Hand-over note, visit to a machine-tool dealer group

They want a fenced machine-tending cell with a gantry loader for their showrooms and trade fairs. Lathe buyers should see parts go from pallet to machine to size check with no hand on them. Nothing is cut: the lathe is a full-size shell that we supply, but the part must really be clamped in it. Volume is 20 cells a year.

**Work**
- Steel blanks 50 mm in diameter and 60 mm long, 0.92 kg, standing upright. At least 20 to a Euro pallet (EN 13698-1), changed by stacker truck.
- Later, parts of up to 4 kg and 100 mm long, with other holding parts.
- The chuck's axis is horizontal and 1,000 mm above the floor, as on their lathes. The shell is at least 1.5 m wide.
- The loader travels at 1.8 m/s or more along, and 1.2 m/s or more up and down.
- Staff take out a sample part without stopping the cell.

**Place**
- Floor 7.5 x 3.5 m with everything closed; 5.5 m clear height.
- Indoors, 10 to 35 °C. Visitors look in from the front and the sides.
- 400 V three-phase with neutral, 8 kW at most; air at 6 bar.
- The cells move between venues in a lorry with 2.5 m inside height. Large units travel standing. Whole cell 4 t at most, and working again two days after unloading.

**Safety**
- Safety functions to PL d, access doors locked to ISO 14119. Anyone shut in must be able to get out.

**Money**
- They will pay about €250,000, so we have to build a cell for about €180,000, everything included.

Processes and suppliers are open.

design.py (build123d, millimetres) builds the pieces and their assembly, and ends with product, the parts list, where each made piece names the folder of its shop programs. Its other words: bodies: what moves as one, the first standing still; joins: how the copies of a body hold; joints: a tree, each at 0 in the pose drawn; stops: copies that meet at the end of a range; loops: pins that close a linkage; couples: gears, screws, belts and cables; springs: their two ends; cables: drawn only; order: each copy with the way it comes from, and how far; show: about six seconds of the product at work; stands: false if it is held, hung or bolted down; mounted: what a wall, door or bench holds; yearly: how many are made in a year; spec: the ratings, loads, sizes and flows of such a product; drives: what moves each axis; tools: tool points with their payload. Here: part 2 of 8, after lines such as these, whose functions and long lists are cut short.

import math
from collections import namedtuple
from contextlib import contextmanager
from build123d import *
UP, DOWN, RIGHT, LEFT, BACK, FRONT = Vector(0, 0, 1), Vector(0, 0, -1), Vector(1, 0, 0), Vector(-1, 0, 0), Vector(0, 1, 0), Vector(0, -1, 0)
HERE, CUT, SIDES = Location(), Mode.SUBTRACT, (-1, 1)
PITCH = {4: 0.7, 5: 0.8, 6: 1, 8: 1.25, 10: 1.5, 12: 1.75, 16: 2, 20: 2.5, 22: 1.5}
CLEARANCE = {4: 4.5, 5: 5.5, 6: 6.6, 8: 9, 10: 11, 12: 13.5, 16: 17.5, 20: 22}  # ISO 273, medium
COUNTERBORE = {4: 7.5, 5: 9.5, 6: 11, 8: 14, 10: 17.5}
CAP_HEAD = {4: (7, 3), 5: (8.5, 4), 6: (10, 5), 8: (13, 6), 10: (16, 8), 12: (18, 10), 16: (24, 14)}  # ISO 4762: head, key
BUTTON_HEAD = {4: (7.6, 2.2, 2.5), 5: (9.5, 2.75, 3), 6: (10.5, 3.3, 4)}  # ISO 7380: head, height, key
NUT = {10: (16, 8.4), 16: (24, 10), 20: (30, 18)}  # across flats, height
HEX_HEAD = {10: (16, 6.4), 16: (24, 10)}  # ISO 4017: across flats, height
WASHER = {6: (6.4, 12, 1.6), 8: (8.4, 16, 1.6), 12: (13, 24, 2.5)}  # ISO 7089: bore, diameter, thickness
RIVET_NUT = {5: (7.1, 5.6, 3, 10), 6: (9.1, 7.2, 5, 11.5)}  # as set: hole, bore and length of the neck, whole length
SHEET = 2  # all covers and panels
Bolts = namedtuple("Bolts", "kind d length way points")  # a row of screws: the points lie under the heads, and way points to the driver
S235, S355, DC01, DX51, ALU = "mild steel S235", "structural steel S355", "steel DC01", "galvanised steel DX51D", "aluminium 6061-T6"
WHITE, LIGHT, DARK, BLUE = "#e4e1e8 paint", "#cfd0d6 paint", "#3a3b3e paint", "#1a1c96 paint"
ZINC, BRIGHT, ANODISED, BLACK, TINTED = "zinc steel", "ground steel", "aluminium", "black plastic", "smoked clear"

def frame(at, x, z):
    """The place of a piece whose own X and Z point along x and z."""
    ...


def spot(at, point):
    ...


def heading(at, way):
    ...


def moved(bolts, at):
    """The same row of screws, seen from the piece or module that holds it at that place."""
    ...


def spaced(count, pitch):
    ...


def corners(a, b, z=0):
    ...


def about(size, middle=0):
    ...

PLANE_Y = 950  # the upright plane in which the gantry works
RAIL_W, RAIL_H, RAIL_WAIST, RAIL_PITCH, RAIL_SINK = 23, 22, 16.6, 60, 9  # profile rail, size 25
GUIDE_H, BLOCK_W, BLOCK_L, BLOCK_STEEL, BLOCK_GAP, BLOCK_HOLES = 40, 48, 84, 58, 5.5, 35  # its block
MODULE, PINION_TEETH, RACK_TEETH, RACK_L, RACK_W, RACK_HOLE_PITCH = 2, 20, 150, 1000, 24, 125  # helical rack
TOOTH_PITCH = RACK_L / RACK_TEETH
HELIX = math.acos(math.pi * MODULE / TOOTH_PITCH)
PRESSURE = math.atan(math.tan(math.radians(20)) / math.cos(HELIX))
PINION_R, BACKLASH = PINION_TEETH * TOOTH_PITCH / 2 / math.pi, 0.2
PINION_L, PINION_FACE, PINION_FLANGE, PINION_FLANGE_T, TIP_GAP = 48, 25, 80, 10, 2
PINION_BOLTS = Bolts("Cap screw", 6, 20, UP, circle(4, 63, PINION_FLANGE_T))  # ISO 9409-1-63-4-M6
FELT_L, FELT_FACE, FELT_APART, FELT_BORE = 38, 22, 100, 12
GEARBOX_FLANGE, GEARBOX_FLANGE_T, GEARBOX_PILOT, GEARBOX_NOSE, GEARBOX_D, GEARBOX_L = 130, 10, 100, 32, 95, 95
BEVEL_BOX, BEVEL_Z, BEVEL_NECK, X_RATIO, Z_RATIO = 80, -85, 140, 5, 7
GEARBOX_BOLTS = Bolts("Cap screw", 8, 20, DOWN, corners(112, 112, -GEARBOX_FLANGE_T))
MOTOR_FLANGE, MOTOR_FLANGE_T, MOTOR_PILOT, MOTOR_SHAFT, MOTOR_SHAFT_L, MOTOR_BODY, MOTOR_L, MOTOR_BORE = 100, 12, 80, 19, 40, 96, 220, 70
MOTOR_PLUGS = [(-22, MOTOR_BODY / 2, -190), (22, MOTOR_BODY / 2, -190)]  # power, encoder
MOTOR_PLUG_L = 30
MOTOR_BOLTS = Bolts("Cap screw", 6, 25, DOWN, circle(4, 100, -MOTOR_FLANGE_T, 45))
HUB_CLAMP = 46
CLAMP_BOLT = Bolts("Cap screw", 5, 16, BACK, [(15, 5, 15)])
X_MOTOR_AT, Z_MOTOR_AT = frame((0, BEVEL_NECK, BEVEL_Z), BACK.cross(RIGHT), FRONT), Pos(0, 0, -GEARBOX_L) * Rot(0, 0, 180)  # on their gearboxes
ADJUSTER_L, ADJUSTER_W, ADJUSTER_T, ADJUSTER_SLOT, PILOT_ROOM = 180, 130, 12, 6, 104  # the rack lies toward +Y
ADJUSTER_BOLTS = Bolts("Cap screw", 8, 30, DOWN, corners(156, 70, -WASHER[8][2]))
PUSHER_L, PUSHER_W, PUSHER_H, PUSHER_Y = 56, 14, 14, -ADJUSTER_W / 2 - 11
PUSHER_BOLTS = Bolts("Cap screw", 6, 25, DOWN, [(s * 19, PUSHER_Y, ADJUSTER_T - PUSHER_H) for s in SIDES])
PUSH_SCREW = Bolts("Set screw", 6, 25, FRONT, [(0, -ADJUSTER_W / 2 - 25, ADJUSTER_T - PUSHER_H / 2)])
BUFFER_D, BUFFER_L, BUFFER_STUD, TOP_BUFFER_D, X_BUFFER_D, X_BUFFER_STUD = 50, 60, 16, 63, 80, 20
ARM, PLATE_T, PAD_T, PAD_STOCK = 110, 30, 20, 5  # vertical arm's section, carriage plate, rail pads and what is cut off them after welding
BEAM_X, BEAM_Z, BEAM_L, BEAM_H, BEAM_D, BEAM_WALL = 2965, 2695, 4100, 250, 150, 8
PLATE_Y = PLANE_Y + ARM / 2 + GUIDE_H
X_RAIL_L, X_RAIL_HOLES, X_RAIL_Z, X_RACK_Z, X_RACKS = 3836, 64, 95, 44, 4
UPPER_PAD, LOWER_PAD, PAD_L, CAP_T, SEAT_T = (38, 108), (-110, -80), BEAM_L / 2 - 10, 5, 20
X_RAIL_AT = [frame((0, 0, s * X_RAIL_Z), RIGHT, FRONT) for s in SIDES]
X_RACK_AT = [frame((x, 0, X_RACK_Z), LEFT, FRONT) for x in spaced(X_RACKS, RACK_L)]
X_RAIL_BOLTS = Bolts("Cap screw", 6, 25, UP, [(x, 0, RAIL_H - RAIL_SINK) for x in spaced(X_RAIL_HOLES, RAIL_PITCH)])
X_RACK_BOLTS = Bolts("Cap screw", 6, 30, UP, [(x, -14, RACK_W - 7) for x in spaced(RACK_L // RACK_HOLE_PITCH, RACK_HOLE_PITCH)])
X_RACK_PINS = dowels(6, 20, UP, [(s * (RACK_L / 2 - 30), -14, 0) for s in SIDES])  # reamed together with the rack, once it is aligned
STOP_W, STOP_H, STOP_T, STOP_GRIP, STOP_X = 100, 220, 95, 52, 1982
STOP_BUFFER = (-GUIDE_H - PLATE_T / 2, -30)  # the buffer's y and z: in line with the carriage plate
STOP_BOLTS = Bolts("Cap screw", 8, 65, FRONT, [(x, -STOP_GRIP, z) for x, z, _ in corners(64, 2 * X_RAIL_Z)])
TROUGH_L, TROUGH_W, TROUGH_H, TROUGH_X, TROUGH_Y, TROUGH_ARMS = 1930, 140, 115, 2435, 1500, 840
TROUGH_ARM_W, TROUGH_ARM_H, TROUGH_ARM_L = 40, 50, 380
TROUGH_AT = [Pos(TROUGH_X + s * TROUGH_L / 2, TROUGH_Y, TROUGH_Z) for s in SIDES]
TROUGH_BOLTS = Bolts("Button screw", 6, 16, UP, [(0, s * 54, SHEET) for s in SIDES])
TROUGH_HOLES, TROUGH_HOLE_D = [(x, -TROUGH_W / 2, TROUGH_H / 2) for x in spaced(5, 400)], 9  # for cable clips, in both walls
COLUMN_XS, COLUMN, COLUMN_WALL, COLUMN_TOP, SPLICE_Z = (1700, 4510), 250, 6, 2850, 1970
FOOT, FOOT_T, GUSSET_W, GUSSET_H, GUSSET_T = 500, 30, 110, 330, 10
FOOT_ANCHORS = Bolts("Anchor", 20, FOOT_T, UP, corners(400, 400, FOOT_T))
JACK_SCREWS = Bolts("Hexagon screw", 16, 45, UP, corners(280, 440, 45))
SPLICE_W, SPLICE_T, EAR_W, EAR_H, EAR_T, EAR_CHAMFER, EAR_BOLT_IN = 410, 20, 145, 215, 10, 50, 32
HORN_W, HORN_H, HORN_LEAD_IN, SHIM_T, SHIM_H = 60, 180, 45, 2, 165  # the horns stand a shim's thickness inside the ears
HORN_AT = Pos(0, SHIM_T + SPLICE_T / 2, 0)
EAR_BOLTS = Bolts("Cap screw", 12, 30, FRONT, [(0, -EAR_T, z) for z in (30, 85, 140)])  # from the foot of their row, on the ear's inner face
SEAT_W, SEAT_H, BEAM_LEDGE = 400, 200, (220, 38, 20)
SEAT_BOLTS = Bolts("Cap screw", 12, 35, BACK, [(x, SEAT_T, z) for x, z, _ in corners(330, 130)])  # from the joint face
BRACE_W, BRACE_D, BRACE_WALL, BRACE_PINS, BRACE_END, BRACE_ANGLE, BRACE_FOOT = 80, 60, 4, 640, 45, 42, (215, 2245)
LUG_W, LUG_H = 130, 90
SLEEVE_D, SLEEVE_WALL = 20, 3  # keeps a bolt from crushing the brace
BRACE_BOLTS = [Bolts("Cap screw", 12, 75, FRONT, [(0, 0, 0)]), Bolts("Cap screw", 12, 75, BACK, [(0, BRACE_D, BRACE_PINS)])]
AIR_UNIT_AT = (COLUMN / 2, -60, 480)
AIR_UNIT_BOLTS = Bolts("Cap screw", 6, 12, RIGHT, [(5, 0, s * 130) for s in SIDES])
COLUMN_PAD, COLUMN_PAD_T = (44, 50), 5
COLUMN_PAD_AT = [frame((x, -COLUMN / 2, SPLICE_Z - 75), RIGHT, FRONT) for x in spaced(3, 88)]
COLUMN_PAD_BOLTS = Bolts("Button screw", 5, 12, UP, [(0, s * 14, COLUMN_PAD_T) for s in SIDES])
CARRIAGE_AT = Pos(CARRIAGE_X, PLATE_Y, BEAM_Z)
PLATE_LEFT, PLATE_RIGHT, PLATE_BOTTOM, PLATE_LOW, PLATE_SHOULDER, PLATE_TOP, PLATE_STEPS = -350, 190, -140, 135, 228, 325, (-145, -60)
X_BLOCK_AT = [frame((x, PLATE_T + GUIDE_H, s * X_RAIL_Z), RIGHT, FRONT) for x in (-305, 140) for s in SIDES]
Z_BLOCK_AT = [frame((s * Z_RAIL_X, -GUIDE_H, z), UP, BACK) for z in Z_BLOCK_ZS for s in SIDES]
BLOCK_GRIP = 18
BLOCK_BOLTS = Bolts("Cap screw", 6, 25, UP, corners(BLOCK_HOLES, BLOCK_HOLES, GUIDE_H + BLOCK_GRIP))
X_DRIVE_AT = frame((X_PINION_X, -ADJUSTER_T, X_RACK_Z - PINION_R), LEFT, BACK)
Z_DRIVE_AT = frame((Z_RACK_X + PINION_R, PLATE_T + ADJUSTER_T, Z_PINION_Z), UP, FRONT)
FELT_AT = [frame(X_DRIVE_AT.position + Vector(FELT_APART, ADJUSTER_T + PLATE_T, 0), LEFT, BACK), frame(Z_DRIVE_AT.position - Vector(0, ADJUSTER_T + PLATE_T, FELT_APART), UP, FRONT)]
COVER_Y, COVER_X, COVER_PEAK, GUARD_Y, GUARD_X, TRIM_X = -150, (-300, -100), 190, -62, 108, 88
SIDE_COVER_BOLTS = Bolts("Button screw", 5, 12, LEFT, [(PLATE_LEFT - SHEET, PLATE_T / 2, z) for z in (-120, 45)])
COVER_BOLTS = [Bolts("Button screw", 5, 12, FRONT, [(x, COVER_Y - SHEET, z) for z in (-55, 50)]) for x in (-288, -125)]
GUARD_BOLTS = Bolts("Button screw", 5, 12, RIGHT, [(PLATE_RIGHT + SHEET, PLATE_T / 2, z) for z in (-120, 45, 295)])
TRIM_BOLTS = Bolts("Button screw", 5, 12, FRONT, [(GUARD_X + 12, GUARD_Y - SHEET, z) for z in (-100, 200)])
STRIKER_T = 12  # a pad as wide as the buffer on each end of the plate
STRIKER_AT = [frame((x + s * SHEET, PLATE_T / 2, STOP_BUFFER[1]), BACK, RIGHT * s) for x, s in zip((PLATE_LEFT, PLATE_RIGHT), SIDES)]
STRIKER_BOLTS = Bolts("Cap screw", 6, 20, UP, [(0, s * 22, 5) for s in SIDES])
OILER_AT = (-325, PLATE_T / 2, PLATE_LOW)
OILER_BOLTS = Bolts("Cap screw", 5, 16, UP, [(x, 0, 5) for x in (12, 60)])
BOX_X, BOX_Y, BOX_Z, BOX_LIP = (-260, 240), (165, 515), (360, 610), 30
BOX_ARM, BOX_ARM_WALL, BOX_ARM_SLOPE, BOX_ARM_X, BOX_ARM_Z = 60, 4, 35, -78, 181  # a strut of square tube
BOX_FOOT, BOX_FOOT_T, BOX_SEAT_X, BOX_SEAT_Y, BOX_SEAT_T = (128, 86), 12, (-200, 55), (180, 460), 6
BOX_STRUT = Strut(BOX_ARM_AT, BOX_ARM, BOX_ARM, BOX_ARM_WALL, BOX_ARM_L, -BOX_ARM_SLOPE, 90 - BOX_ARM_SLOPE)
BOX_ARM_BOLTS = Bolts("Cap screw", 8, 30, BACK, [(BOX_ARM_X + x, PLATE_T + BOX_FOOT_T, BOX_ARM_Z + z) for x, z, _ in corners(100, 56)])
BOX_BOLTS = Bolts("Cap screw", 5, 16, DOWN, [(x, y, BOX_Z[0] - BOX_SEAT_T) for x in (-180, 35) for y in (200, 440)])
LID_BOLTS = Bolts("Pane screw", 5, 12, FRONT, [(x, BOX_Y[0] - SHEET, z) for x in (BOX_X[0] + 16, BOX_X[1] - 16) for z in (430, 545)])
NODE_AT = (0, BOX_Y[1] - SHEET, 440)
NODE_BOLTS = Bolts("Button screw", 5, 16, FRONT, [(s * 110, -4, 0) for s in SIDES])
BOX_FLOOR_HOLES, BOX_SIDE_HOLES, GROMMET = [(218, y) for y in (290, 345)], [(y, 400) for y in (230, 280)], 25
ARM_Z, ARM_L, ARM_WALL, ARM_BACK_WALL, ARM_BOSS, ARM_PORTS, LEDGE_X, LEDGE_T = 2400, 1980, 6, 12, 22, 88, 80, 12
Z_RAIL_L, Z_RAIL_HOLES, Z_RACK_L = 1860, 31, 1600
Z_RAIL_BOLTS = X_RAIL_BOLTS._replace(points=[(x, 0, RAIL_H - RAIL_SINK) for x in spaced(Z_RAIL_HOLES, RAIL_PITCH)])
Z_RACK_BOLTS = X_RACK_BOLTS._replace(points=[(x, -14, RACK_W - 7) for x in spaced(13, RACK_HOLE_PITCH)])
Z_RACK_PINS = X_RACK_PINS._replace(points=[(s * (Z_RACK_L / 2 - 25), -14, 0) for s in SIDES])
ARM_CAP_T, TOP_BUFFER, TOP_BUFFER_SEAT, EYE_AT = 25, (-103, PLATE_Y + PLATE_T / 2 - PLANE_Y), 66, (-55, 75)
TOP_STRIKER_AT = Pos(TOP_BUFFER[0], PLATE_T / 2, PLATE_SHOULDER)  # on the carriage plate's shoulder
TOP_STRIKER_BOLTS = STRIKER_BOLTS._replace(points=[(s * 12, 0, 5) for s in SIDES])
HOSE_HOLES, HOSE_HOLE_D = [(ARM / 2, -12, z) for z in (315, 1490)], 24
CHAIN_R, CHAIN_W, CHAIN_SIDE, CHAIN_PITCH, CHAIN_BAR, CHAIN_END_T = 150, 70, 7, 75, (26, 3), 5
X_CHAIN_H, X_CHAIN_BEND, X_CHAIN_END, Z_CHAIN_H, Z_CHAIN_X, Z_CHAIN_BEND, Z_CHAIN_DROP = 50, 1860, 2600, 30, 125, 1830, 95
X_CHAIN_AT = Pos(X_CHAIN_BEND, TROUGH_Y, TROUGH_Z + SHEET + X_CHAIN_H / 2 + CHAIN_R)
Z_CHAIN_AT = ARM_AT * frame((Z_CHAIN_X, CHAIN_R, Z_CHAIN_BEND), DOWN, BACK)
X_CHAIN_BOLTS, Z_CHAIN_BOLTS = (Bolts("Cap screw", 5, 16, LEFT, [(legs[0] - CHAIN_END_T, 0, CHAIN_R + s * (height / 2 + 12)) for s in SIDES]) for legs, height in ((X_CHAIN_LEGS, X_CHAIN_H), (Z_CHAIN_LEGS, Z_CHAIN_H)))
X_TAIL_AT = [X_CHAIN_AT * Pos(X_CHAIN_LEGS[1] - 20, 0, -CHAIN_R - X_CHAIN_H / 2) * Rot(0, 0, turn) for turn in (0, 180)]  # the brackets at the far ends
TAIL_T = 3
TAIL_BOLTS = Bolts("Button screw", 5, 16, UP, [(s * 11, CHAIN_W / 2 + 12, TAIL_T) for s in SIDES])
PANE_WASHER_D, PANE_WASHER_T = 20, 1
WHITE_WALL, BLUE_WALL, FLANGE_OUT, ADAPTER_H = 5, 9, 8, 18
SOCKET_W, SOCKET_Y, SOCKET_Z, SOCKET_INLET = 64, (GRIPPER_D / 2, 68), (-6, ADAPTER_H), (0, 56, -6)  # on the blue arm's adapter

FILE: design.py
SOCKET_BOLTS = Bolts("Cap screw", 5, 25, BACK, [(s * 24, SOCKET_Y[0] + 15, ADAPTER_H / 2) for s in SIDES])
CONTROLLER_AT, CONTROLLER, CONTROLLER_PLUGS = Pos(5120, 1668, 0), (440, 290, 240), (-170, -110, -50, 150)
CONTROLLER_LAMPS = [frame((x, -CONTROLLER[1] / 2, 165), RIGHT, FRONT) for x in (-190, -110)]

# ---------------------------------------------------------------- cabinet; its datum is on the floor under its left front corner, and its doors face +X
CABINET_AT, CABINET_D, CABINET_W, CABINET_H, PLINTH_H, CABINET_DOOR_T, RIM = Pos(6000, 130, 0), 500, 1800, 2000, 100, 20, 30
BOARD_AT, BOARD, BOARD_T = frame((43, CABINET_W / 2, 1030), BACK, RIGHT), (1680, 1750), 3  # the mounting plate
BOARD_EDGE, BOARD_RIB, BOARD_RIB_WALL, BOARD_RIB_YS = 33, 30, 2, (-730, -310, 145, 660)  # folded edges and ribs on its back
CABINET_STUDS = [((400, 1.5, 500), BACK), ((CABINET_D - SHEET, 100, 500), LEFT), ((CABINET_D - SHEET, CABINET_W - 100, 500), LEFT)]  # earth studs: body and doors
FOOT_LUG_T, FOOT_LUG_L = 10, 67  # the rear feet are anchored, so that open doors can't tip it
CABINET_ANCHOR = Bolts("Anchor", 10, FOOT_LUG_T, UP, [(-FOOT_LUG_L, 0, FOOT_LUG_T)])
BOARD_BOLTS = Bolts("Cap screw", 8, 12, DOWN, [(x, y, -BOARD_T) for x in about(BOARD[0] - 40) for y in spaced(3, BOARD[1] / 2 - 30)])
REAR_BOLTS = Bolts("Button screw", 5, 10, LEFT, [(0, y, z) for y in (RIM / 2, CABINET_W - RIM / 2) for z in (200, 1050, 1900)])
EYES = [(x, y, CABINET_H) for x in (45, CABINET_D - 55) for y in (45, CABINET_W - 45)]
COOLER_AT, COOLER = frame((CABINET_D, 240, 1485), BACK, RIGHT), (400, 940, 88)
COOLER_BOLTS = Bolts("Cap screw", 6, 20, UP, corners(COOLER[0] - 40, COOLER[1] - 60, 14))
ISOLATOR_AT = frame((CABINET_D - 48, 0, 985), RIGHT, FRONT)
ISOLATOR_BOLTS = Bolts("Cap screw", 5, 25, UP, [(0, s * 58, 10) for s in SIDES])
ISOLATOR_PAD, ISOLATOR_SHAFT, MAIN_SWITCH = 5, 8, ((-60, 20), (-55, 55), (-90, -17))  # the switch hangs behind its handle
LANE_ENTRIES, HALL_ENTRIES = [(158 - 14 * (k % 3), 135 + 13 * k, CABINET_H) for k in range(29)], [(85, y, CABINET_H) for y in (200, 240)]  # in the roof's entry plate
DEVICES = {"Line filter": ((90, 250, 90), [(-540, 660)]), "Servo drive": ((90, 320, 230), [(-380, 630), (-260, 630)]),
           "Earth bar": ((120, 60, 35), [(-690, 520)]), "Braking resistor": ((70, 240, 50), [(-110, 660), (-10, 660)]), "Industrial computer": ((220, 190, 120), [(400, 660)]), "Arm controller": ((560, 400, 330), [(400, -480)])}
DIN_L, DIN_AT, WIRE_DUCT_YS = 700, [(-400, 230), (400, 230), (-400, -200)], (390, 60)
DIN_BOLTS = Bolts("Button screw", 5, 12, UP, [(x, 0, 1) for x in spaced(3, 330)])
WIRE_DUCT_BOLTS = Bolts("Button screw", 5, 12, UP, [(x, 0, 2) for x in spaced(3, 700)])
MODULES = {"Circuit breaker": ((54, 85, 70), 0, (-290, -230, -170)), "Single breaker": ((36, 85, 70), 0, (-110, -65)), "Contactor": ((45, 85, 95), 0, (50, 105)), "Power supply": ((70, 125, 125), 0, (230,)), "Fuse module": ((45, 90, 80), 0, (310,)),
           "Safety controller": ((135, 100, 115), 1, (-220,)), "Bus terminals": ((200, 100, 70), 1, (110,)), "Network switch": ((75, 110, 90), 1, (270,)), "Terminal row": ((280, 70, 48), 2, (-165, 165))}

# ================================================================ features that the pieces share
PIECES, NUT_SEATS = {}, {}


def title(make):
    return make.__name__.removeprefix("make_").replace("_", " ").capitalize()


def made(material, finish, nuts=()):
    """nuts: the rows of rivet nuts that every copy takes."""
    def note(make):
        NUT_SEATS[title(make)] = nuts
        PIECES[title(make)] = {"folder": make.__name__.removeprefix("make_"), "material": material, "finish": finish}
        return make
    return note


def bought(name, finish, grams, material="steel", **more):
    def note(make):
        PIECES[title(make)] = {"bought": name, "material": material, "finish": finish, "grams": grams, **more}
        return make
    return note


def thread(d, at, way, length, male=False):
    return [{"male": male, "d": d, "pitch": PITCH[d], "from": list(Vector(at)), "to": list(Vector(at) + way * length)}]


def tapped(bolts, grip, past=2):
    """The tapped holes of a bought part, for screws that pass through grip before they reach it."""
    return [t for p in bolts.points for t in thread(bolts.d, Vector(p) - bolts.way * grip, -bolts.way, bolts.length - grip + past)]


def block(x, y, z, mode=Mode.ADD):
    """A box between two values on each axis."""
    with Locations((min(x), min(y), min(z))):
        Box(abs(x[1] - x[0]), abs(y[1] - y[0]), abs(z[1] - z[0]), align=Align.MIN, mode=mode)


def boss(d, points, way, length, mode=Mode.ADD):
    with Locations(*[Plane(tuple(p), z_dir=way) for p in points]):
        Cylinder(d / 2, length, align=(Align.CENTER, Align.CENTER, Align.MIN), mode=mode)


def drill(d, points, way, depth):
    boss(d, points, way, depth, CUT)


def disc(d, z0, z1, mode=Mode.ADD):
    boss(d, [(0, 0, z0)], UP, z1 - z0, mode)


def clear(bolts, grip, sink=0, d=None):
    """Clearance holes through grip, counterbored by sink."""
    drill(d or CLEARANCE[bolts.d], bolts.points, -bolts.way, grip)
    if sink:
        drill(COUNTERBORE[bolts.d], bolts.points, bolts.way, sink)


def slotted(bolts, reach, thickness):
    """Slots through a plate on Z = 0, which let it move so far each way along Y under a row of screws."""
    with BuildSketch() as slots:
        with Locations(*[(x, y) for x, y, _ in bolts.points]):
            SlotCenterToCenter(2 * reach, CLEARANCE[bolts.d], rotation=90)
    extrude(slots.sketch, amount=thickness, mode=CUT)


def tap(bolts, past=None):
    """Tapped holes, four pitches deeper than the screws reach."""
    drill(bolts.d, bolts.points, -bolts.way, bolts.length + (past or math.ceil(4 * PITCH[bolts.d])))


def ream(pins, side, depth=None):
    """H7 holes for a row of pins; side is 1 in the piece that is put on, and -1 in the one that holds them."""
    drill(pins.d, pins.points, pins.way * side, depth or pins.length / 2 + 2)


def seated(bolts, grip=SHEET):
    """The same row, on the face that the screws enter after passing through grip."""
    return bolts._replace(points=[Vector(p) - bolts.way * grip for p in bolts.points])


def nut_holes(rows, wall=SHEET):
    """A wall that is thinner than its screws takes rivet nuts."""
    for row in rows:
        drill(RIVET_NUT[row.d][0], row.points, -row.way, wall)


def slab(outline, thickness, plane=Plane.XY, radius=0, mode=Mode.ADD):
    with BuildSketch(plane) as sketch:
        with BuildLine():
            Polyline(*outline, close=True)
        make_face()
        if radius:
            fillet(sketch.vertices(), radius)
    extrude(sketch.sketch, amount=thickness, dir=plane.z_dir, mode=mode)


def plate(x, y, thickness, plane=Plane.XY, radius=3, mode=Mode.ADD):
    slab([(x[0], y[0]), (x[1], y[0]), (x[1], y[1]), (x[0], y[1])], thickness, plane, radius, mode)


def tube(width, height, wall, length, plane=Plane.XY):
    """A hollow section to EN 10219, with outer corners of two walls' radius."""
    with BuildSketch(plane) as section:
        RectangleRounded(width, height, 2 * wall)
        RectangleRounded(width - 2 * wall, height - 2 * wall, wall, mode=CUT)
    extrude(section.sketch, amount=length)


def mitred_tube(size):
    tube(size.width, size.depth, size.wall, size.length + 2 * size.depth, Plane.XY.offset(-size.depth))
    split(bisect_by=Plane(Rot(size.start, 0, 0)), keep=Keep.TOP)
    split(bisect_by=Plane(Pos(0, 0, size.length) * Rot(size.end, 0, 0)), keep=Keep.BOTTOM)


def fold(path, length, plane=Plane.XY, t=SHEET):
    """Sheet that is bent along a path; its thickness lies to the left of the path."""
    points, radius = [Vector(*p) for p in path], t if t < 5 else 1.5 * t
    legs = [(b - a).normalized() for a, b in zip(points, points[1:])]
    lefts = [UP.cross(leg) for leg in (legs[0], *legs, legs[-1])]
    others = [p + (a + b) * (t / (1 + a.dot(b))) for p, a, b in zip(points, lefts, lefts[1:])]
    with BuildSketch(plane) as section:
        with BuildLine():
            Polyline(*points, *others[::-1], close=True)
        make_face()
        for p, q, a, b in zip(points[1:], others[1:], legs, legs[1:]):
            outer, inner = (p, q) if a.cross(b).Z > 0 else (q, p)
            fillet(section.vertices().sort_by_distance(outer)[0], radius + t)
            fillet(section.vertices().sort_by_distance(inner)[0], radius)
    extrude(section.sketch, amount=length, dir=plane.z_dir)


def turned(profile, mode=Mode.ADD):
    """A body of revolution about Z, from (radius, height) corners."""
    with BuildSketch(Plane.XZ) as section:
        with BuildLine():
            Polyline(*profile, close=True)
        make_face()
    revolve(section.sketch, Axis.Z, mode=mode)


def hexagon(flats, z0, z1, mode=Mode.ADD):
    with BuildSketch(Plane.XY.offset(z0)) as section:
        RegularPolygon(flats / 2, 6, major_radius=False)
    extrude(section.sketch, amount=z1 - z0, mode=mode)


def face_on(y):
    """The upright plane at y, drawn in X and Z; what is extruded from it comes toward the front."""
    return Plane.XZ.offset(-y)


# ================================================================ standard parts
def make_cap_screw(d, length):  # ISO 4762
    with BuildPart() as screw:
        disc(d, -length, 0)
        disc(CAP_HEAD[d][0], 0, d)
        hexagon(CAP_HEAD[d][1], d / 2, d, CUT)
    return screw.part


def make_button_screw(d, length):  # ISO 7380
    head, height, key = BUTTON_HEAD[d]
    with BuildPart() as screw:
        turned([(0, -length), (d / 2, -length), (d / 2, 0), (head / 2, 0), (head / 2, 0.4), (key * 0.7, height), (0, height)])
        hexagon(key, height / 3, height, CUT)
    return screw.part


def make_hexagon_screw(d, length):  # ISO 4017
    with BuildPart() as screw:
        disc(d, -length, 0)
        hexagon(HEX_HEAD[d][0], 0, HEX_HEAD[d][1])
    return screw.part


def make_set_screw(d, length):  # ISO 4026
    with BuildPart() as screw:
        disc(d, -length, 0)
        hexagon(d / 2, -d / 2, 0, CUT)
    return screw.part


def make_washer(d):  # ISO 7089
    bore, outside, thickness = WASHER[d]
    with BuildPart() as washer:
        disc(outside, 0, thickness)
        disc(bore, 0, thickness, CUT)
    return washer.part


def make_dowel_pin(d, length):  # ISO 2338, m6
    with BuildPart() as pin:
        disc(d, 0, length)
        chamfer(pin.edges().filter_by(GeomType.CIRCLE), 0.5)
    return pin.part


def make_pane_screw(d, length):  # ISO 7380 with a wide captive washer, which spreads its load on a pane or lid
    with BuildPart() as screw:
        disc(PANE_WASHER_D, 0, PANE_WASHER_T)
        with Locations((0, 0, PANE_WASHER_T)):
            add(make_button_screw(d, length))
    return screw.part


def rivet_nut(d):
    hole, neck, neck_l, length = RIVET_NUT[d]
    turned([(neck / 2, 0), (hole / 2, 0), (hole / 2, -length), (d / 2, -length), (d / 2, -neck_l), (neck / 2, -neck_l)])


def nut_thread(d):
    return thread(d, (0, 0, -RIVET_NUT[d][2]), DOWN, RIVET_NUT[d][3] - RIVET_NUT[d][2])


@bought("blind rivet nut M5, knurled, reduced head, steel", ZINC, 1.6, threads=nut_thread(5))
def make_small_rivet_nut():
    with BuildPart() as nut:
        rivet_nut(5)
    return nut.part


@bought("blind rivet nut M6, knurled, reduced head, steel", ZINC, 3, threads=nut_thread(6))
def make_large_rivet_nut():
    with BuildPart() as nut:
        rivet_nut(6)
    return nut.part


STUD_L = 20


@bought("earth stud M6, welded on, with lock washer, ring lug and nut", "brass", 12)
def make_earth_stud():
    with BuildPart() as stud:
        turned([(0, 0), (8, 0), (8, 4), (3, 4), (3, STUD_L), (0, STUD_L)])
        hexagon(10, 4, 9)
    return stud.part


def make_anchor(d, length):  # the part of a floor anchor above the concrete, with its washer and nut
    with BuildPart() as anchor:
        disc(d, -length, 1.5 * d)
        disc(2 * d, 0, d / 5)
        hexagon(NUT[d][0], d / 5, d / 5 + NUT[d][1])
    return anchor.part


# ================================================================ columns
@made(S355, WHITE)
def make_column_foot():
    with BuildPart() as foot:
        plate(about(FOOT), about(FOOT), FOOT_T, radius=20)
        clear(FOOT_ANCHORS, FOOT_T)
        tap(JACK_SCREWS)
    return foot.part


@made(S355, WHITE)
def make_column_tube():
    with BuildPart() as column:
        tube(COLUMN, COLUMN, COLUMN_WALL, SPLICE_Z - SPLICE_T - FOOT_T)
        tap(moved(AIR_UNIT_BOLTS, Pos(*AIR_UNIT_AT)))
        for at in COLUMN_PAD_AT:
            tap(moved(COLUMN_PAD_BOLTS, Pos(0, 0, -FOOT_T) * at))
    return column.part


@made(S355, WHITE)
def make_column_gusset():
    with BuildPart() as gusset:
        slab([(0, 15), (15, 0), (GUSSET_W, 0), (GUSSET_W, 20), (20, GUSSET_H), (0, GUSSET_H)], GUSSET_T, face_on(GUSSET_T / 2))
    return gusset.part


@made(S235, ZINC)
def make_column_pad():  # blanks off a fixing point for accessories
    with BuildPart() as pad:
        plate(about(COLUMN_PAD[0]), about(COLUMN_PAD[1]), COLUMN_PAD_T)
        clear(COLUMN_PAD_BOLTS, COLUMN_PAD_T)
    return pad.part


@made(S355, WHITE)
def make_splice_plate():
    with BuildPart() as splice:
        plate(about(SPLICE_W + 20), about(COLUMN + 40), SPLICE_T, radius=10)
        drill(60, [(0, 0, 0)], UP, SPLICE_T)  # vents the tube
    return splice.part


@made(S355, WHITE)
def make_splice_horn():  # its sawn slope leads the ear in
    rise = SPLICE_T / 2 * math.tan(math.radians(HORN_LEAD_IN))
    with BuildPart() as horn:
        slab([(-SPLICE_T / 2, 0), (SPLICE_T / 2, 0), (SPLICE_T / 2, HORN_H + rise), (-SPLICE_T / 2, HORN_H - rise)], HORN_W, Plane.YZ.offset(-HORN_W / 2))
        tap(moved(EAR_BOLTS, HORN_AT.inverse()))
    return horn.part


@made(DX51, ZINC)
def make_splice_shim():  # picked from sheet of 0.5 to 4 to fill the gap that the tube and its paint leave
    with BuildPart() as shim:
        plate(about(HORN_W), (0, SHIM_H), SHIM_T, face_on(SHIM_T))
        clear(seated(EAR_BOLTS, EAR_T), SHIM_T)
    return shim.part


@made(S355, WHITE)
def make_splice_ear():
    with BuildPart() as ear:
        slab([(-EAR_W, 2), (0, 2), (0, EAR_H - EAR_CHAMFER), (-EAR_CHAMFER, EAR_H), (-EAR_W, EAR_H)], EAR_T, face_on(0), 5)
        clear(moved(EAR_BOLTS, Pos(-EAR_BOLT_IN, 0, 0)), EAR_T)
    return ear.part


@made(S355, WHITE)
def make_column_top():
    with BuildPart() as top:
        tube(COLUMN, COLUMN, COLUMN_WALL, COLUMN_TOP - SPLICE_Z)
    return top.part


@made(S355, WHITE)
def make_column_cap():
    with BuildPart() as cap:
        plate(about(COLUMN - COLUMN_WALL), about(COLUMN - COLUMN_WALL), CAP_T, radius=1.5 * COLUMN_WALL)
    return cap.part


@made(S355, WHITE)
def make_beam_bracket():
    with BuildPart() as bracket:
        plate(about(SEAT_W), about(SEAT_H), SEAT_T, face_on(SEAT_T), 10)
        clear(SEAT_BOLTS, SEAT_T)
    return bracket.part


@made(S355, WHITE)
def make_beam_ledge():  # the beam is set down on it before it is bolted
    length, depth, height = BEAM_LEDGE
    with BuildPart() as ledge:
        block(about(length), (-depth, 0), (-height, 0))
    return ledge.part


@made(S355, WHITE)
def make_brace_lug():  # the same on the column and on the beam
    with BuildPart() as lug:
        block((COLUMN / 2 - BRACE_FOOT[0], COLUMN / 2 - BRACE_FOOT[0] + LUG_W), (0, SEAT_T), about(LUG_H))
        drill(BRACE_BOLTS[0].d, [(0, 0, 0)], BACK, SEAT_T)
    return lug.part


@made(S355, "#55585e paint")
def make_knee_brace():
    with BuildPart() as brace:
        tube(BRACE_W, BRACE_D, BRACE_WALL, BRACE_PINS + 2 * BRACE_END, Plane((0, BRACE_D / 2, -BRACE_END)))
        for bolt in BRACE_BOLTS:
            clear(bolt, BRACE_D)
            clear(bolt, BRACE_WALL, d=SLEEVE_D + 0.5)
    return brace.part


@made(S235, ZINC)
def make_brace_sleeve():
    with BuildPart() as sleeve:
        disc(SLEEVE_D, BRACE_WALL - BRACE_D, 0)
        disc(SLEEVE_D - 2 * SLEEVE_WALL, BRACE_WALL - BRACE_D, 0, CUT)
    return sleeve.part


@bought("air service unit G1/2: lockable valve, filter, regulator 6 bar with gauge, dump valve 24 V", "grey plastic", 1800, "aluminium")
def make_air_unit():
    with BuildPart() as unit:
        block((0, 5), about(50), about(290))
        block((5, 75), about(66), about(70))
        boss(56, [(42, 0, -35)], DOWN, 75)  # filter bowl
        boss(44, [(42, 0, 35)], UP, 60)  # regulator knob
        boss(42, [(75, 0, 0)], RIGHT, 22)  # gauge
        clear(AIR_UNIT_BOLTS, 5)
    return unit.part


# ================================================================ beam
@made(S355, WHITE)
def make_beam_tube():
    with BuildPart() as beam:
        tube(BEAM_D, BEAM_H, BEAM_WALL, BEAM_L, Plane.YZ.offset(-BEAM_L / 2))
    return beam.part


@made(S355, WHITE)
def make_beam_cap():
    with BuildPart() as cap:
        plate(about(BEAM_D - BEAM_WALL), about(BEAM_H - BEAM_WALL), CAP_T, radius=1.5 * BEAM_WALL)
        drill(7, [(0, 0, 0)], UP, CAP_T)  # vent
    return cap.part


def rail_pad(edges, rail_at, side):  # half the beam long, which is what the mill's table takes
    block((0, side * PAD_L), (0, PAD_T), edges)
    tap(moved(X_RAIL_BOLTS, rail_at))
    tap(moved(STOP_BOLTS, Pos(side * STOP_X, 0, 0)))


def rack_pad(side):
    rail_pad(UPPER_PAD, X_RAIL_AT[1], side)
    for at in X_RACK_AT:
        tap(moved(X_RACK_BOLTS, at))
        ream(moved(X_RACK_PINS, at), -1)


@made(S355, WHITE)
def make_upper_pad():  # seats the upper rail and the racks
    with BuildPart() as pad:
        rack_pad(1)
    return pad.part


@made(S355, WHITE)
def make_upper_left_pad():
    with BuildPart() as pad:
        rack_pad(-1)
    return pad.part


@made(S355, WHITE)
def make_lower_pad():
    with BuildPart() as pad:
        rail_pad(LOWER_PAD, X_RAIL_AT[0], 1)
    return pad.part


@made(S355, WHITE)
def make_beam_seat():
    with BuildPart() as seat:
        plate(about(SEAT_W), about(SEAT_H), SEAT_T, face_on(0), 10)
        tap(SEAT_BOLTS)
    return seat.part


@made(S355, WHITE, nuts=[seated(TROUGH_BOLTS)])
def make_trough_arm():
    with BuildPart() as arm:
        tube(TROUGH_ARM_W, TROUGH_ARM_H, 3, TROUGH_ARM_L, Plane((0, TROUGH_W / 2, -TROUGH_ARM_H / 2), RIGHT, FRONT))
        nut_holes(NUT_SEATS["Trough arm"], 3)
    return arm.part


TROUGH_NUTS = [seated(moved(TAIL_BOLTS, TROUGH_AT[1].inverse() * at), TAIL_T) for at in X_TAIL_AT]


@made(DX51, ZINC)
def make_chain_trough():
    with BuildPart() as trough:
        fold([(-TROUGH_W / 2, TROUGH_H), (-TROUGH_W / 2, 0), (TROUGH_W / 2, 0), (TROUGH_W / 2, TROUGH_H)], TROUGH_L, Plane.YZ.offset(-TROUGH_L / 2))
        for side in SIDES:
            clear(moved(TROUGH_BOLTS, Pos(side * TROUGH_ARMS / 2, 0, 0)), SHEET)
        nut_holes(TROUGH_NUTS)
        drill(TROUGH_HOLE_D, TROUGH_HOLES, BACK, TROUGH_W)
    return trough.part


def end_stop(side):
    block(about(STOP_W), (-STOP_T, 0), about(STOP_H))
    block(about(STOP_W), (-RACK_W - 3, 0), (X_RACK_Z - 6, X_RACK_Z + 26), CUT)  # bridges the rack
    clear(STOP_BOLTS, STOP_GRIP, STOP_T - STOP_GRIP)
    drill(12, [(-side * STOP_W / 2, *STOP_BUFFER)], RIGHT * side, X_BUFFER_STUD + 7)


@made(ALU, "#55585e paint")
def make_left_stop():
    with BuildPart() as stop:
        end_stop(-1)
    return stop.part


@made(ALU, "#55585e paint")
def make_right_stop():
    with BuildPart() as stop:
        end_stop(1)
    return stop.part


def crane_buffer(d, stud, stud_l):
    turned([(0, -stud_l), (stud / 2, -stud_l), (stud / 2, 0), (d / 2, 0), (d / 2, BUFFER_L - 8), (d / 2 - 6, BUFFER_L), (0, BUFFER_L)])


@bought("polyurethane crane buffer 50 x 60 with stud M10", "black rubber", 140, "polyurethane", threads=thread(10, (0, 0, 0), DOWN, BUFFER_STUD, True))
def make_buffer():  # ends the arm's up stroke
    with BuildPart() as buffer:
        crane_buffer(BUFFER_D, 10, BUFFER_STUD)
    return buffer.part


@bought("polyurethane crane buffer 63 x 60 with stud M10, 280 J", "black rubber", 220, "polyurethane", threads=thread(10, (0, 0, 0), DOWN, BUFFER_STUD, True))
def make_top_buffer():  # ends the arm's down stroke, also from full speed with both grippers loaded
    with BuildPart() as buffer:
        crane_buffer(TOP_BUFFER_D, 10, BUFFER_STUD)
    return buffer.part


@bought("polyurethane crane buffer 80 x 60 with stud M12, 450 J", "black rubber", 380, "polyurethane", threads=thread(12, (0, 0, 0), DOWN, X_BUFFER_STUD, True))
def make_x_buffer():  # takes the carriage's 340 J at 2 m/s
    with BuildPart() as buffer:
        crane_buffer(X_BUFFER_D, 12, X_BUFFER_STUD)
    return buffer.part

# ================================================================ guides, racks and pinions
X_GUIDE, Z_GUIDE = (f"profile rail guide 25, {length} long, with two blocks, 26.5 kN each" for length in (X_RAIL_L, Z_RAIL_L))
RACK_SET = "helical rack and pinion set, module 2, grade 6, hardened and ground, with felt lubricating pinion"


def rail_section(length, width, height, waist, play=0, mode=Mode.ADD):
    w, n = width / 2 + play, waist / 2 + play
    half = [(w, -play), (w, height * 0.45), (n, height * 0.58), (n, height * 0.68), (w, height * 0.8), (w, height + play)]
    slab([*half, *[(-y, z) for y, z in half[::-1]]], length, Plane.YZ.offset(-length / 2), mode=mode)


def guide_block():
    block(about(BLOCK_STEEL), about(BLOCK_W), (BLOCK_GAP, GUIDE_H))
    block(about(BLOCK_L), about(BLOCK_W - 2), (BLOCK_GAP, GUIDE_H - 2))  # end caps with wipers
    rail_section(BLOCK_L, RAIL_W, RAIL_H, RAIL_WAIST, 0.1, CUT)
    tap(BLOCK_BOLTS, 1)


@bought(X_GUIDE, BRIGHT, 12300, "bearing steel")
def make_x_rail():
    with BuildPart() as rail:
        rail_section(X_RAIL_L, RAIL_W, RAIL_H, RAIL_WAIST)
        clear(X_RAIL_BOLTS, RAIL_H, RAIL_SINK, 7)
    return rail.part


@bought(X_GUIDE, BRIGHT, 510, "bearing steel", threads=tapped(BLOCK_BOLTS, BLOCK_GRIP, 1))
def make_x_block():
    with BuildPart() as runner:
        guide_block()
    return runner.part


@bought(Z_GUIDE, BRIGHT, 5970, "bearing steel")
def make_z_rail():
    with BuildPart() as rail:
        rail_section(Z_RAIL_L, RAIL_W, RAIL_H, RAIL_WAIST)
        clear(Z_RAIL_BOLTS, RAIL_H, RAIL_SINK, 7)
    return rail.part


@bought(Z_GUIDE, BRIGHT, 510, "bearing steel", threads=tapped(BLOCK_BOLTS, BLOCK_GRIP, 1))
def make_z_block():
    with BuildPart() as runner:
        guide_block()
    return runner.part


def rack(length, bolts, pins):
    """The pitch line is the X axis, the teeth point to +Y, and the rack lies on Z = 0."""
    tip, root = TOOTH_PITCH / 4 - MODULE * math.tan(PRESSURE), TOOTH_PITCH / 4 + 1.25 * MODULE * math.tan(PRESSURE)
    teeth = [p for x in spaced(round(length / TOOTH_PITCH), TOOTH_PITCH) for p in ((x - root, -1.25 * MODULE), (x - tip, MODULE), (x + tip, MODULE), (x + root, -1.25 * MODULE))]
    with BuildSketch() as outline:
        Polygon((length / 2, MODULE - RACK_W), (length / 2, -1.25 * MODULE), *teeth[::-1], (-length / 2, -1.25 * MODULE), (-length / 2, MODULE - RACK_W), align=None)
    extrude(outline.sketch, amount=RACK_W / math.cos(HELIX), dir=(math.sin(HELIX), 0, math.cos(HELIX)))
    clear(bolts, RACK_W, 7, 7)
    ream(pins, 1, RACK_W)


@bought(RACK_SET, "blackened steel", 4000, "steel C45")
def make_x_rack():
    with BuildPart() as segment:
        rack(RACK_L, X_RACK_BOLTS, X_RACK_PINS)
    return segment.part


@bought(RACK_SET, "blackened steel", 6400, "steel C45")
def make_z_rack():
    with BuildPart() as segment:
        rack(Z_RACK_L, Z_RACK_BOLTS, Z_RACK_PINS)
    return segment.part


def wheel_teeth(top, face):
    """Helical involute teeth; at their top a gap lies on +Y."""
    base, twist = PINION_R * math.cos(PRESSURE), face * math.tan(HELIX) / PINION_R
    involute = lambda r: math.tan(math.acos(base / max(r, base))) - math.acos(base / max(r, base))
    half = lambda r: (TOOTH_PITCH / 4 - BACKLASH / 2) / PINION_R + involute(PINION_R) - involute(r)
    flank = [PINION_R - 1.25 * MODULE, base, PINION_R, PINION_R + MODULE]
    middles = [math.pi / 2 - twist + (k + 0.5) * 2 * math.pi / PINION_TEETH for k in range(PINION_TEETH)]
    with BuildSketch(Plane.XY.offset(top - face)) as outline:
        Polygon(*[(r * math.cos(a + s * half(r)), r * math.sin(a + s * half(r))) for a in middles for s in SIDES for r in flank[::-s]], align=None)
    add(Solid.extrude_linear_with_rotation(outline.sketch.faces()[0], (0, 0, top - face), (0, 0, face), math.degrees(twist)))


@bought(RACK_SET, BRIGHT, 750, "case-hardening steel 16MnCr5")
def make_pinion():
    with BuildPart() as pinion:
        wheel_teeth(PINION_L, PINION_FACE)
        disc(35, 0, PINION_L - PINION_FACE + 1)
        disc(PINION_FLANGE, 0, PINION_FLANGE_T)
        disc(40, 0, 4, CUT)  # centres on the gearbox's flange
        clear(PINION_BOLTS, PINION_FLANGE_T)
    return pinion.part


@bought(RACK_SET, "#d8d2c0", 15, "felt")
def make_felt_pinion():
    with BuildPart() as felt:
        wheel_teeth(FELT_L, FELT_FACE)
        disc(FELT_BORE + 0.1, 0, FELT_L, CUT)
    return felt.part


@bought(RACK_SET, BRIGHT, 60, threads=thread(8, (0, 0, 0), DOWN, 14, True))
def make_felt_axle():
    with BuildPart() as axle:
        disc(8, -14, 0)
        hexagon(17, 0, FELT_L - FELT_FACE - 0.2)
        disc(FELT_BORE, 0, FELT_L + 0.2)
        disc(20, FELT_L + 0.2, FELT_L + 1.5)
    return axle.part


# ================================================================ servo drives
MOTOR = "synchronous servo motor 400 V 1.5 kW, 4500 rpm, 4.8 N m, 14 N m peak, with spring brake 24 V 9 N m and multi-turn encoder"
X_GEARBOX, Z_GEARBOX = f"right-angle planetary gearbox {X_RATIO}:1, flange output, 3 arcmin", f"planetary gearbox {Z_RATIO}:1, flange output, 3 arcmin"
MOTOR_BEARINGS, STATOR, BRAKE, ENCODER = (-26, -178), (-130, -34), (-172, -140), (-212, -194)  # inside the motor


@bought(MOTOR, "#6d7075 paint", 2100, "aluminium")
def make_motor_housing():
    with BuildPart() as housing:
        plate(about(MOTOR_BODY), about(MOTOR_BODY), MOTOR_L - 1, Plane.XY.offset(-MOTOR_L), 6)
        with Locations(*corners(MOTOR_BODY, MOTOR_BODY, -MOTOR_L / 2)):
            Box(41, 41, MOTOR_L, mode=CUT)  # the driver's way to the screws
        plate(about(MOTOR_FLANGE), about(MOTOR_FLANGE), MOTOR_FLANGE_T, Plane.XY.offset(-MOTOR_FLANGE_T), 6)
        disc(MOTOR_PILOT, 0, 3)
        boss(26, [(x * 0.65, y - 2, z) for x, y, z in MOTOR_PLUGS], BACK, MOTOR_PLUG_L + 2)  # M23 sockets
        turned([(0, 3), (10.5, 3), (10.5, -12), (23.5, -12), (23.5, -26), (MOTOR_BORE / 2, -26), (MOTOR_BORE / 2, -172), (23.5, -172), (23.5, -190), (30, -190), (30, -215), (0, -215)], CUT)
        clear(MOTOR_BOLTS, MOTOR_FLANGE_T)
    return housing.part


@bought(MOTOR, "copper", 1900, "electrical steel M270-35A")
def make_motor_stator():
    with BuildPart() as stator:
        disc(MOTOR_BORE, *STATOR)
        disc(43, *STATOR, CUT)
    return stator.part


@bought(MOTOR, BRIGHT, 1300)
def make_motor_rotor():
    with BuildPart() as rotor:
        disc(MOTOR_SHAFT, 0, MOTOR_SHAFT_L)
        disc(20, -190, 0)
        disc(42, STATOR[0] + 10, STATOR[1] - 10)  # magnets
        disc(9, ENCODER[0] + 4, -190)
    return rotor.part


@bought(MOTOR, BRIGHT, 105, "bearing steel")
def make_motor_bearing():  # 6204
    with BuildPart() as bearing:
        disc(47, 0, 14)
        disc(20.1, 0, 14, CUT)
    return bearing.part


@bought(MOTOR, "blackened steel", 750)
def make_motor_brake():
    with BuildPart() as brake:
        disc(MOTOR_BORE, *BRAKE)
        disc(20.2, *BRAKE, CUT)
    return brake.part


@bought(MOTOR, BLACK, 110, "aluminium")
def make_motor_encoder():
    with BuildPart() as encoder:
        disc(60, *ENCODER)
        disc(9.2, ENCODER[0] + 3, ENCODER[1], CUT)
    return encoder.part


def gearbox_front(back):
    plate(about(GEARBOX_FLANGE), about(GEARBOX_FLANGE), GEARBOX_FLANGE_T, Plane.XY.offset(-GEARBOX_FLANGE_T), 6)
    disc(GEARBOX_PILOT - 0.04, 0, GEARBOX_NOSE - 6)
    disc(GEARBOX_D, back, -GEARBOX_FLANGE_T)
    clear(GEARBOX_BOLTS, GEARBOX_FLANGE_T)


def motor_seat(at):
    """The square flange that takes the motor."""
    plane = Plane(at)
    plate(about(MOTOR_FLANGE), about(MOTOR_FLANGE), 25, plane, 12)
    drill(MOTOR_PILOT + 0.04, [plane.origin], plane.z_dir, 4)
    tap(moved(MOTOR_BOLTS, at))
    drill(11, [spot(at, CLAMP_BOLT.points[0])], heading(at, BACK), MOTOR_FLANGE / 2)  # the key's way to the clamp screw


def gearbox_output(back):
    disc(PINION_FLANGE, -30, GEARBOX_NOSE)  # planet carrier, in its taper roller bearings
    disc(39.96, GEARBOX_NOSE, GEARBOX_NOSE + 3)
    if back < -30:
        disc(30, back, -30)
    tap(moved(PINION_BOLTS, Pos(0, 0, GEARBOX_NOSE)))


def gearbox_input(length):
    disc(HUB_CLAMP, 5, MOTOR_SHAFT_L + 5)  # slit clamping hub
    disc(16, MOTOR_SHAFT_L + 5, length)
    disc(MOTOR_SHAFT, 5, MOTOR_SHAFT_L + 1, CUT)
    block((0, HUB_CLAMP), about(1.5), (5, 30), CUT)
    clear(CLAMP_BOLT, 5, 20)
    tap(CLAMP_BOLT, 10)


OUTPUT_THREADS = tapped(moved(PINION_BOLTS, Pos(0, 0, GEARBOX_NOSE)), PINION_FLANGE_T)


@bought(X_GEARBOX, "#8b8e94 paint", 4200, "aluminium", threads=tapped(moved(MOTOR_BOLTS, X_MOTOR_AT), MOTOR_FLANGE_T))
def make_x_gearbox():
    with BuildPart() as case:
        gearbox_front(BEVEL_Z + BEVEL_BOX / 2)
        plate(about(BEVEL_BOX), about(BEVEL_BOX), BEVEL_BOX, Plane.XY.offset(BEVEL_Z - BEVEL_BOX / 2), 6)
        boss(70, [(0, 0, BEVEL_Z)], BACK, BEVEL_NECK - 20)
        motor_seat(X_MOTOR_AT)
        disc(PINION_FLANGE + 0.1, -30.5, GEARBOX_NOSE, CUT)
        disc(30.1, BEVEL_Z - 21, -30, CUT)
        drill(HUB_CLAMP + 2, [(0, BEVEL_NECK, BEVEL_Z)], FRONT, MOTOR_SHAFT_L + 6)
        drill(16.1, [(0, BEVEL_NECK, BEVEL_Z)], FRONT, BEVEL_NECK)
    return case.part


@bought(X_GEARBOX, BRIGHT, 2300, threads=OUTPUT_THREADS)
def make_x_gearbox_output():
    with BuildPart() as output:
        gearbox_output(BEVEL_Z - 20)
    return output.part


@bought(X_GEARBOX, BRIGHT, 500, threads=tapped(CLAMP_BOLT, 5.75))
def make_x_gearbox_input():
    with BuildPart() as shaft:
        gearbox_input(BEVEL_NECK - 16)
    return shaft.part


@bought(Z_GEARBOX, "#8b8e94 paint", 2400, "aluminium", threads=tapped(moved(MOTOR_BOLTS, Z_MOTOR_AT), MOTOR_FLANGE_T))
def make_z_gearbox():
    with BuildPart() as case:
        gearbox_front(20 - GEARBOX_L)
        motor_seat(Z_MOTOR_AT)
        disc(PINION_FLANGE + 0.1, -30.5, GEARBOX_NOSE, CUT)
        disc(HUB_CLAMP + 2, -GEARBOX_L, MOTOR_SHAFT_L + 6 - GEARBOX_L, CUT)
        disc(16.1, -GEARBOX_L, 0, CUT)
    return case.part


@bought(Z_GEARBOX, BRIGHT, 1900, threads=OUTPUT_THREADS)
def make_z_gearbox_output():
    with BuildPart() as output:
        gearbox_output(-30)
        disc(17, -30, -11, CUT)  # room for the sun wheel
    return output.part


@bought(Z_GEARBOX, BRIGHT, 400, threads=tapped(CLAMP_BOLT, 5.75))
def make_z_gearbox_input():
    with BuildPart() as shaft:
        gearbox_input(GEARBOX_L - 12)
    return shaft.part


@made(S235, "blackened steel")
def make_adjusting_plate():  # slides on its slots to set the backlash
    with BuildPart() as adjuster:
        plate(about(ADJUSTER_L), about(ADJUSTER_W), ADJUSTER_T)
        disc(GEARBOX_PILOT, 0, ADJUSTER_T, CUT)
        tap(GEARBOX_BOLTS)
        with BuildSketch():
            with Locations(*[(x, y) for x, y, _ in ADJUSTER_BOLTS.points]):
                SlotCenterToCenter(ADJUSTER_SLOT, CLEARANCE[ADJUSTER_BOLTS.d], rotation=90)
        extrude(amount=ADJUSTER_T, mode=CUT)
    return adjuster.part


@made(S235, "blackened steel")
def make_push_block():
    with BuildPart() as pusher:
        block(about(PUSHER_L), about(PUSHER_W, PUSHER_Y), (ADJUSTER_T - PUSHER_H, ADJUSTER_T))
        clear(PUSHER_BOLTS, PUSHER_H)
        tap(PUSH_SCREW)
    return pusher.part


# ================================================================ carriage
@made(ALU, "#2b2c2f paint")
def make_carriage_plate():
    left, right = PLATE_STEPS
    with BuildPart() as carriage:
        slab([(PLATE_LEFT, PLATE_BOTTOM), (PLATE_RIGHT, PLATE_BOTTOM), (PLATE_RIGHT, PLATE_TOP), (right, PLATE_TOP), (right, PLATE_SHOULDER),
              (left, PLATE_SHOULDER), (left, PLATE_LOW), (PLATE_LEFT, PLATE_LOW)], PLATE_T, face_on(PLATE_T), 9)
        for at in X_BLOCK_AT + Z_BLOCK_AT:
            clear(moved(BLOCK_BOLTS, at), BLOCK_GRIP, PLATE_T - BLOCK_GRIP)
        for at in (X_DRIVE_AT, Z_DRIVE_AT):
            with BuildSketch(Plane(at).offset(ADJUSTER_T)):
                with Locations((0, -ADJUSTER_SLOT / 2)):
                    SlotCenterToCenter(ADJUSTER_SLOT, PILOT_ROOM, rotation=90)
            extrude(amount=PLATE_T, mode=CUT)
            tap(moved(ADJUSTER_BOLTS, at), PLATE_T)
            tap(moved(PUSHER_BOLTS, at))
        for at in FELT_AT:
            drill(8, [at.position], -heading(at, UP), PLATE_T)
        drill(5, [(x, 0, z) for x, _, z in COVER_BOLTS[1].points], BACK, 14)
        for bolts in (SIDE_COVER_BOLTS, GUARD_BOLTS, moved(OILER_BOLTS, Pos(*OILER_AT)), *[moved(STRIKER_BOLTS, at) for at in STRIKER_AT], moved(TOP_STRIKER_BOLTS, TOP_STRIKER_AT)):
            tap(bolts)
        tap(BOX_ARM_BOLTS, PLATE_T)
    return carriage.part


@made(DC01, BLUE, nuts=[seated(COVER_BOLTS[0])])
def make_side_cover():
    with BuildPart() as cover:
        fold([(PLATE_LEFT - SHEET, PLATE_T - 2), (PLATE_LEFT - SHEET, COVER_Y), (COVER_X[0] + 24, COVER_Y)], PLATE_LOW - PLATE_BOTTOM, Plane.XY.offset(PLATE_BOTTOM))
        clear(SIDE_COVER_BOLTS, SHEET)
        clear(seated(moved(STRIKER_BOLTS, STRIKER_AT[0]), 5), SHEET)
        nut_holes(NUT_SEATS["Side cover"])
    return cover.part


@made(DC01, "#45474d paint")
def make_front_cover():
    with BuildPart() as cover:
        fold([(COVER_X[0], COVER_Y - SHEET), (COVER_X[1], COVER_Y - SHEET), (COVER_X[1], -10)], PLATE_LOW - PLATE_BOTTOM, Plane.XY.offset(PLATE_BOTTOM))
        slab([(COVER_X[0], PLATE_LOW - 35), (-215, PLATE_LOW - 35), (-215, PLATE_LOW), (PLATE_LEFT + 15, COVER_PEAK), (PLATE_LEFT, COVER_PEAK), (PLATE_LEFT, PLATE_LOW)], SHEET, face_on(COVER_Y))
        for bolts in COVER_BOLTS:
            clear(bolts, SHEET)
    return cover.part


@bought("hexagon spacer bolt M5 x 150, male and female", ZINC, 95, threads=thread(5, (0, 0, 0), DOWN, 10, True) + thread(5, (0, 0, -COVER_Y), DOWN, 12))
def make_spacer_bolt():
    with BuildPart() as spacer:
        hexagon(10, 0, -COVER_Y)
        disc(5, -10, 0)
        disc(5, -COVER_Y - 12, -COVER_Y, CUT)
    return spacer.part


@made(DC01, "#45474d paint")
def make_pinion_guard():
    with BuildPart() as guard:
        fold([(GUARD_X, GUARD_Y - SHEET), (PLATE_RIGHT + SHEET, GUARD_Y - SHEET), (PLATE_RIGHT + SHEET, PLATE_T - 2)], PLATE_TOP - PLATE_BOTTOM, Plane.XY.offset(PLATE_BOTTOM))
        slab([(GUARD_X, PLATE_TOP - 50), (PLATE_RIGHT - 20, PLATE_TOP), (GUARD_X, PLATE_TOP)], SHEET, face_on(GUARD_Y), mode=CUT)
        clear(GUARD_BOLTS, SHEET)
        clear(seated(moved(STRIKER_BOLTS, STRIKER_AT[1]), 5), SHEET)
        clear(TRIM_BOLTS, SHEET)
    return guard.part


@made(DC01, BLUE, nuts=[seated(TRIM_BOLTS)])
def make_guard_strip():  # narrows the gap between the pinion guard and the arm
    with BuildPart() as strip:
        slab([(TRIM_X, PLATE_BOTTOM), (GUARD_X + 26, PLATE_BOTTOM), (GUARD_X + 26, PLATE_TOP - 50), (GUARD_X, PLATE_TOP - 50), (TRIM_X, PLATE_TOP - 66)], SHEET, face_on(GUARD_Y + SHEET), 2)
        nut_holes(NUT_SEATS["Guard strip"])
    return strip.part


@bought("automatic lubricator 125 cm3, 24 V, with distributor and bracket", "white plastic", 520, "pa6")
def make_lubricator():
    with BuildPart() as oiler:
        block((-20, 70), about(24), (0, 5))
        block((-20, -2), (-100, 12), (5, 11))
        boss(22, [(-11, -100, 5)], UP, 65)  # distributor
        boss(45, [(-11, -100, 70)], UP, 105)
        clear(OILER_BOLTS, 5)
    return oiler.part


@made(S235, "blackened steel")
def make_striker():
    with BuildPart() as pad:
        plate(about(X_BUFFER_D), about(X_BUFFER_D), STRIKER_T, radius=10)
        clear(STRIKER_BOLTS, 5, STRIKER_T - 5)
    return pad.part


@made(S235, "blackened steel")
def make_top_striker():  # takes the whole face of the buffer that ends the down stroke
    with BuildPart() as pad:
        plate(about(TOP_BUFFER_SEAT), about(TOP_BUFFER_SEAT), STRIKER_T, radius=10)
        clear(TOP_STRIKER_BOLTS, 5, STRIKER_T - 5)
    return pad.part


@made(S235, "#1d1d1f paint")
def make_box_arm():  # mitred to stand between an upright foot and a level seat
    with BuildPart() as arm:
        mitred_tube(BOX_STRUT)
    return arm.part


@made(S235, "#1d1d1f paint")
def make_box_foot():
    with BuildPart() as foot:
        plate(about(BOX_FOOT[0], BOX_ARM_X), about(BOX_FOOT[1], BOX_ARM_Z), BOX_FOOT_T, face_on(PLATE_T + BOX_FOOT_T), 6)
        clear(BOX_ARM_BOLTS, BOX_FOOT_T)
    return foot.part


@made(S235, "#1d1d1f paint")
def make_box_seat():
    with BuildPart() as seat:
        plate(BOX_SEAT_X, BOX_SEAT_Y, BOX_SEAT_T, Plane.XY.offset(BOX_Z[0] - BOX_SEAT_T), 15)
        clear(BOX_BOLTS, BOX_SEAT_T)
    return seat.part


ON_CARRIAGE = CARRIAGE_AT.inverse()


def grommet(hole, wall):
    r = hole / 2
    turned([(r - 2.5, 3), (r + 3, 3), (r + 3, 0), (r, 0), (r, -wall), (r + 0.7, -wall), (r - 1, -wall - 3), (r - 2.5, -wall - 3)])


@bought(f"open grommet for a {GROMMET} mm hole in {SHEET} mm sheet, EPDM", "black rubber", 2, "rubber")
def make_grommet():
    with BuildPart() as ring:
        grommet(GROMMET, SHEET)
    return ring.part


@bought(f"open grommet for a {HOSE_HOLE_D} mm hole in a {ARM_WALL} mm wall, EPDM", "black rubber", 3, "rubber")
def make_hose_bush():
    with BuildPart() as ring:
        grommet(HOSE_HOLE_D, ARM_WALL)
    return ring.part


@made(DC01, "#45474d paint", nuts=[seated(BOX_BOLTS, BOX_SEAT_T), seated(moved(NODE_BOLTS, Pos(*NODE_AT)), 4)])
def make_junction_box():  # floor and back
    with BuildPart() as box:
        fold([(BOX_Y[0], BOX_Z[0]), (BOX_Y[1], BOX_Z[0]), (BOX_Y[1], BOX_Z[1] - SHEET)], BOX_X[1] - BOX_X[0], Plane.YZ.offset(BOX_X[0]))
        nut_holes(NUT_SEATS["Junction box"])
        drill(GROMMET, [(x, y, BOX_Z[0]) for x, y in BOX_FLOOR_HOLES], UP, SHEET)
    return box.part


@made(DC01, "#45474d paint", nuts=[seated(moved(Z_CHAIN_BOLTS, ON_CARRIAGE * Z_CHAIN_AT), CHAIN_END_T)])
def make_box_roof():
    with BuildPart() as roof:
        plate(BOX_X, BOX_Y, SHEET, Plane.XY.offset(BOX_Z[1] - SHEET), 0)
        nut_holes(NUT_SEATS["Box roof"])
        plate(about(CHAIN_W - 12, Z_CHAIN_X), about(Z_CHAIN_H - 4, PLANE_Y + 2 * CHAIN_R - PLATE_Y), SHEET, Plane.XY.offset(BOX_Z[1] - SHEET), 5, CUT)
    return roof.part


def box_side(side):
    x, (low, high) = BOX_X[side > 0], BOX_Z
    fold([(x, BOX_Y[1] - SHEET - 1), (x, BOX_Y[0]), (x - side * BOX_LIP, BOX_Y[0])][::-side], high - low - 2 * SHEET, Plane.XY.offset(low + SHEET))


def lid_nuts(side):
    return seated(LID_BOLTS._replace(points=[p for p in LID_BOLTS.points if p[0] * side > 0]))


@made(DC01, "#45474d paint", nuts=[lid_nuts(-1), seated(moved(X_CHAIN_BOLTS, ON_CARRIAGE * X_CHAIN_AT), CHAIN_END_T)])
def make_box_left_side():
    mouth = spot(ON_CARRIAGE * X_CHAIN_AT, (0, 0, CHAIN_R))
    with BuildPart() as side:
        box_side(-1)
        nut_holes(NUT_SEATS["Box left side"])
        plate(about(CHAIN_W - 12, mouth.Y), about(X_CHAIN_H - 6, mouth.Z), SHEET, Plane.YZ.offset(BOX_X[0]), 5, CUT)
        drill(GROMMET, [(BOX_X[0], y, z) for y, z in BOX_SIDE_HOLES], RIGHT, SHEET)
    return side.part


@made(DC01, "#45474d paint", nuts=[lid_nuts(1)])
def make_box_right_side():
    with BuildPart() as side:
        box_side(1)
        nut_holes(NUT_SEATS["Box right side"])
    return side.part


@made(DC01, "#45474d paint")
def make_box_lid():
    with BuildPart() as lid:
        plate(BOX_X, BOX_Z, SHEET, face_on(BOX_Y[0]))
        clear(LID_BOLTS, SHEET)
    return lid.part


@bought("fieldbus node 24 V with 16 inputs, 8 outputs and feed-through terminals", "grey plastic", 650, "pa6")
def make_bus_node():
    with BuildPart() as node:
        block(about(240), (-4, 0), about(35))
        block(about(196), (-60, -4), about(90))
        with Locations(*[(x, -60, 0) for x in spaced(7, 24)]):
            Box(1.5, 6, 90, mode=CUT)
        clear(NODE_BOLTS, 4)
    return node.part
